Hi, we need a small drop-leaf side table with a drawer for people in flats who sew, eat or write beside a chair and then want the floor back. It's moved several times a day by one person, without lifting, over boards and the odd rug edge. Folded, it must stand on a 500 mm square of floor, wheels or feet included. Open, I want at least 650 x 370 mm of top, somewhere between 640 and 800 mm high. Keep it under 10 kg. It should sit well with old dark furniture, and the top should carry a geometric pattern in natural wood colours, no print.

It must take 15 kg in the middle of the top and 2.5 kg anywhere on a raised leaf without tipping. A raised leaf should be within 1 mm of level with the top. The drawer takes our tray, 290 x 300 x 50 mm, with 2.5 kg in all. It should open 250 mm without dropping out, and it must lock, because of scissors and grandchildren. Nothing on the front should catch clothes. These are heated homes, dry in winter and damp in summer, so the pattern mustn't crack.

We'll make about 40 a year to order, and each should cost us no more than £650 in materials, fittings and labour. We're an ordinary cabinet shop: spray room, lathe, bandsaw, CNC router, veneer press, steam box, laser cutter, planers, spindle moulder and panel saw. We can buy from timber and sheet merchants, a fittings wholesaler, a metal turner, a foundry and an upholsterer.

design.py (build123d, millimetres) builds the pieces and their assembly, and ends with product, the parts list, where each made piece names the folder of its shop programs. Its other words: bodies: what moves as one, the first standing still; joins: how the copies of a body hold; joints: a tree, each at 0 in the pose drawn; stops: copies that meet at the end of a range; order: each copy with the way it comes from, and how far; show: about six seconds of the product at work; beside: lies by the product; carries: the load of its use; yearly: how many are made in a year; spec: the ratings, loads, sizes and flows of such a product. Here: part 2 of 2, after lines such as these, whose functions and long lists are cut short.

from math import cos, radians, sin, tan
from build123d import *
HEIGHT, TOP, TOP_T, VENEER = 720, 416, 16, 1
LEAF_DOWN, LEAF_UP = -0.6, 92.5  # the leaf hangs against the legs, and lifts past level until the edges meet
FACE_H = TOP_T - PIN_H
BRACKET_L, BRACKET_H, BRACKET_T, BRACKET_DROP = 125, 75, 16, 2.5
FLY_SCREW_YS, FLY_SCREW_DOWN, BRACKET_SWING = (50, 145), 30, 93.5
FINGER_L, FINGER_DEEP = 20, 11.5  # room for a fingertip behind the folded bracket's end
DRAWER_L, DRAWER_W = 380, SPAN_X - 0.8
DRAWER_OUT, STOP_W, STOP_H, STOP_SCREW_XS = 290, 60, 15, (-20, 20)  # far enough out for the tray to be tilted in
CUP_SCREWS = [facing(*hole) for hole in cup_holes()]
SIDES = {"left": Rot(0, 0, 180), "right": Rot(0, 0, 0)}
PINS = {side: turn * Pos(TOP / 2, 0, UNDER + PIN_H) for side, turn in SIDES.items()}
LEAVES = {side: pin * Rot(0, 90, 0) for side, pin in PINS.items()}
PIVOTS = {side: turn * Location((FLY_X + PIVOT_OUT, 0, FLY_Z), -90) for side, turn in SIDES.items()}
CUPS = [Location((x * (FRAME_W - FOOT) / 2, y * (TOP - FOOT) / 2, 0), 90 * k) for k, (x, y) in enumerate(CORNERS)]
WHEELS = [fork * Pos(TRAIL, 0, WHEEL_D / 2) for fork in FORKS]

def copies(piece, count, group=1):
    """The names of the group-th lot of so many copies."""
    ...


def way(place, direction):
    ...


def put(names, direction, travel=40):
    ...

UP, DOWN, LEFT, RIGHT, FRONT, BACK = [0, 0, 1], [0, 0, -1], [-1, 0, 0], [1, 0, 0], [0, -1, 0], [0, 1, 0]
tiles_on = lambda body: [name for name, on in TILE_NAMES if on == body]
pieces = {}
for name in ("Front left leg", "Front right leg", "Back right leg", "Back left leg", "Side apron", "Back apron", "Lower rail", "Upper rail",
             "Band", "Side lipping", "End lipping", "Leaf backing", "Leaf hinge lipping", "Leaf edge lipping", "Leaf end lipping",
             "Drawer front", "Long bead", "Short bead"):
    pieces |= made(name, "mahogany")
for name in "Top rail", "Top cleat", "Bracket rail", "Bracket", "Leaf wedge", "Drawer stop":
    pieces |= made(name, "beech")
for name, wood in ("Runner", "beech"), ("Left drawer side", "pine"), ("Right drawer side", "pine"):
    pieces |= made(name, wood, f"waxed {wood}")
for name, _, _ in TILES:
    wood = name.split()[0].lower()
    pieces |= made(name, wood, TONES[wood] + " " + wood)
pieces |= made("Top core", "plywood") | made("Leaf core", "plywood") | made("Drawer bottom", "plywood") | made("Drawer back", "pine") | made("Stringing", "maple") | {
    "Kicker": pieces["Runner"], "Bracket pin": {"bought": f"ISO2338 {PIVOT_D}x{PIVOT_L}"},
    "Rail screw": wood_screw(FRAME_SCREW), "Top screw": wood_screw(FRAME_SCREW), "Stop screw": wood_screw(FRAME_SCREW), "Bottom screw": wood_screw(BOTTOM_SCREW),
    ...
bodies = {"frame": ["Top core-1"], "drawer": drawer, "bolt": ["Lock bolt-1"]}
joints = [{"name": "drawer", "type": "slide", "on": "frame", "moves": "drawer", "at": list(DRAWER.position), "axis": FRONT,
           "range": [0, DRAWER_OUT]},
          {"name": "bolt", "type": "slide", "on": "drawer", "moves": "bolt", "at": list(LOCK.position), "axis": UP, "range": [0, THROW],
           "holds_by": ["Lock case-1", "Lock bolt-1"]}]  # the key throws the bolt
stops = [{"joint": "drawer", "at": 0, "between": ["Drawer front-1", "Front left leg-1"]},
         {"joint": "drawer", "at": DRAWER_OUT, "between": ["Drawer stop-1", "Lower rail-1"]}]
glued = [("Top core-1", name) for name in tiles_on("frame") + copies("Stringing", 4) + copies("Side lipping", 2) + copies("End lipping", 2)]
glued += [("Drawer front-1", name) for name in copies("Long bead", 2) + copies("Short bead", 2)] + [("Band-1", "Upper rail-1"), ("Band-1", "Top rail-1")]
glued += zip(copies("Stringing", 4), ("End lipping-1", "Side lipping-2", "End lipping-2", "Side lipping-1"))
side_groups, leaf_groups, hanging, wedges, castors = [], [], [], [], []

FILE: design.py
for n, side in enumerate(SIDES, 1):
    out, inward = way(SIDES[side], (1, 0, 0)), way(SIDES[side], (-1, 0, 0))
    apron, fly, front_leg, back_leg = f"Side apron-{n}", f"Bracket rail-{n}", f"Front {side} leg-1", f"Back {side} leg-1"
    housed = [f"Runner-{n}", f"Kicker-{n}", f"Top cleat-{n}"]
    panel, backing, ends = f"Leaf core-{n}", f"Leaf backing-{n}", copies("Leaf end lipping", 2, n)
    strips = [f"Leaf hinge lipping-{n}", f"Leaf edge lipping-{n}"]
    bodies[f"{side} leaf"] = [panel, backing, *strips, *ends, f"Leaf wedge-{n}", *tiles_on(f"{side} leaf"),
                              *copies("Hinge long plate", 2, n), *copies("Leaf screw", 6, n)]
    bodies[f"{side} bracket"] = [f"Bracket-{n}"]
    joints += [{"name": f"{side} leaf", "type": "hinge", "on": "frame", "moves": f"{side} leaf", "at": list(PINS[side].position),
                "axis": way(SIDES[side], (0, -1, 0)), "range": [LEAF_DOWN, LEAF_UP], "holds_by": [f"Bracket-{n}", f"Leaf wedge-{n}"]},
               {"name": f"{side} bracket", "type": "hinge", "on": "frame", "moves": f"{side} bracket", "at": list(PIVOTS[side].position),
                "axis": UP, "range": [0, BRACKET_SWING], "after": {f"{side} leaf": LEAF_UP}}]
    stops += [{"joint": f"{side} leaf", "at": LEAF_UP, "between": [strips[0], f"Side lipping-{n}"]},
              {"joint": f"{side} leaf", "at": LEAF_DOWN, "between": [strips[1], front_leg]},
              {"joint": f"{side} bracket", "at": BRACKET_SWING, "between": [f"Bracket-{n}", fly]}]
    glued += [(apron, name) for name in (front_leg, back_leg, fly, *housed)]    + [(panel, name) for name in (backing, *strips, *ends, f"Leaf wedge-{n}", *tiles_on(f"{side} leaf"))]
    glued += [(strip, name) for strip in strips for name in (backing, *ends)] + [(backing, name) for name in ends]
    glued += [(front_leg, name) for name in ("Lower rail-1", "Upper rail-1", "Band-1", "Top rail-1")] + [(back_leg, "Back apron-1")]
    glued += [(f"Side lipping-{n}", name) for name in copies("End lipping", 2)]
    glued += [(f"{side.title()} drawer side-1", name) for name in ("Drawer front-1", "Drawer back-1")]
    side_groups += [
        {"group": f"{side} support", "steps": [{"put": [fly]}, put(f"Bracket-{n}", out), put(f"Bracket pin-{n}", UP, 80)]},
        {"group": f"{side} side", "steps": [{"put": [apron]}, put(housed, inward), put(f"@{side} support", out), put(copies("Rail screw", 2, n), out),
                                            put(front_leg, FRONT), put(back_leg, BACK)]}]
    leaf_groups.append({"group": f"{side} flap", "steps": [
        {"put": [panel]}, *[put(name, way(LEAVES[side], (0, y, 0))) for name, y in zip(ends, (1, -1))],
        put(strips[0], UP), put(strips[1], DOWN), put(backing, inward), *[put(name, out) for name in tiles_on(f"{side} leaf")]]})
    hanging += [put([short, long], DOWN) for short, long in zip(copies("Hinge short plate", 2, n), copies("Hinge long plate", 2, n))]
    hanging += [put(copies("Hinge screw", 6, n), DOWN), put(f"@{side} flap", out), put(copies("Leaf screw", 6, n), inward)]
    wedges.append({"put": [f"Leaf wedge-{n}"], "path": [way(SIDES[side], (-5, 0, 0)), [0, 0, -70]]})

for n, (cup_at, wheel_at) in enumerate(zip(CUPS, WHEELS), 1):
    bodies |= {f"fork {n}": [f"Castor fork-{n}"], f"wheel {n}": [f"Castor wheel-{n}"]}
    joints += [{"name": f"swivel {n}", "type": "hinge", "on": "frame", "moves": f"fork {n}", "at": list(cup_at.position), "axis": UP},
               {"name": f"wheel {n}", "type": "hinge", "on": f"fork {n}", "moves": f"wheel {n}", "at": list(wheel_at.position), "axis": way(wheel_at, (0, 1, 0))}]
    castors += [put(f"Castor cup-{n}, Castor fork-{n}, Castor wheel-{n}", DOWN)]
    castors += [put(name, way(cup_at * hole, (0, 0, 1))) for name, hole in zip(copies("Castor screw", 2, n), CUP_SCREWS)]

product = {
    "name": "Drop-leaf side table with a parquetry top",
    "yearly": 40,
    "pieces": pieces,
    "bodies": bodies,
    "joins": [[a, b, "glue"] for a, b in glued],
    "joints": joints,
    "stops": stops,
    "order": [
        *side_groups, {"put": ["@left side"]}, put("Back apron-1, Lower rail-1", RIGHT), put("@right side", RIGHT),
        put("Upper rail-1", FRONT), put("Band-1", FRONT), put("Top rail-1", UP), *castors, *leaf_groups,
        {"group": "top", "steps": [{"put": ["Top core-1"]}, put("End lipping-1", FRONT), put("End lipping-2", BACK),
                                   put("Side lipping-1", LEFT), put("Side lipping-2", RIGHT),
                                   *[put(name, UP) for name in copies("Stringing", 4) + tiles_on("frame")], *hanging]},
        put("@top", UP, 180),
        put(copies("Top screw", 6), DOWN), *wedges,
        {"group": "drawer box", "steps": [
            {"put": ["Drawer front-1"]}, put(copies("Long bead", 2), FRONT), put(copies("Short bead", 2), FRONT),
            put("Lock case-1, Lock bolt-1", BACK), put(copies("Lock screw", 4), BACK),
            put("Left drawer side-1", LEFT), put("Right drawer side-1", RIGHT), put("Drawer back-1", UP, 70), put("Drawer bottom-1", BACK, DRAWER_L),
            put(copies("Bottom screw", 2), DOWN)]},
        put("@drawer box", FRONT, DRAWER_L + 20), put("Drawer stop-1", DOWN), put(copies("Stop screw", 2), DOWN), put("Key-1", UP)],
    "beside": ["Key-1"],
    "show": [{"move": {"left leaf": LEAF_UP, "right leaf": LEAF_UP}, "seconds": 1.5},
             {"move": {"left bracket": BRACKET_SWING, "right bracket": BRACKET_SWING}, "seconds": 1},
             {"move": {"left leaf": 90.2, "right leaf": 90.2}, "seconds": 0.3},  # level once the pins' play is taken up
             {"move": {"drawer": 250}, "seconds": 1.5},
             {"move": {"drawer": 0}, "seconds": 1},
             {"move": {f"{joint} {n}": 180 for joint in ("swivel", "wheel") for n in range(1, 5)}, "seconds": 1}],
    "carries": [{"on": ["Top core-1"], "newtons": 200}, *[{"on": [name], "newtons": 30} for name in ("Drawer bottom-1", "Leaf core-1", "Leaf core-2")]],
    "spec": {"size": [TOP + 2 * FACE_H, None, HEIGHT],
             "work": [{"drive": "drawer", "by": "hand", "out": "drawer", "travel": DRAWER_OUT}],
             "loads": [{"on": f"Bracket-{n}", "newtons": 120, "way": DOWN, "at": list((pivot * Pos(BRACKET_L - FINGER_L, 0, BRACKET_H - BRACKET_DROP)).position)}
                       for n, pivot in enumerate(PIVOTS.values(), 1)]},
}
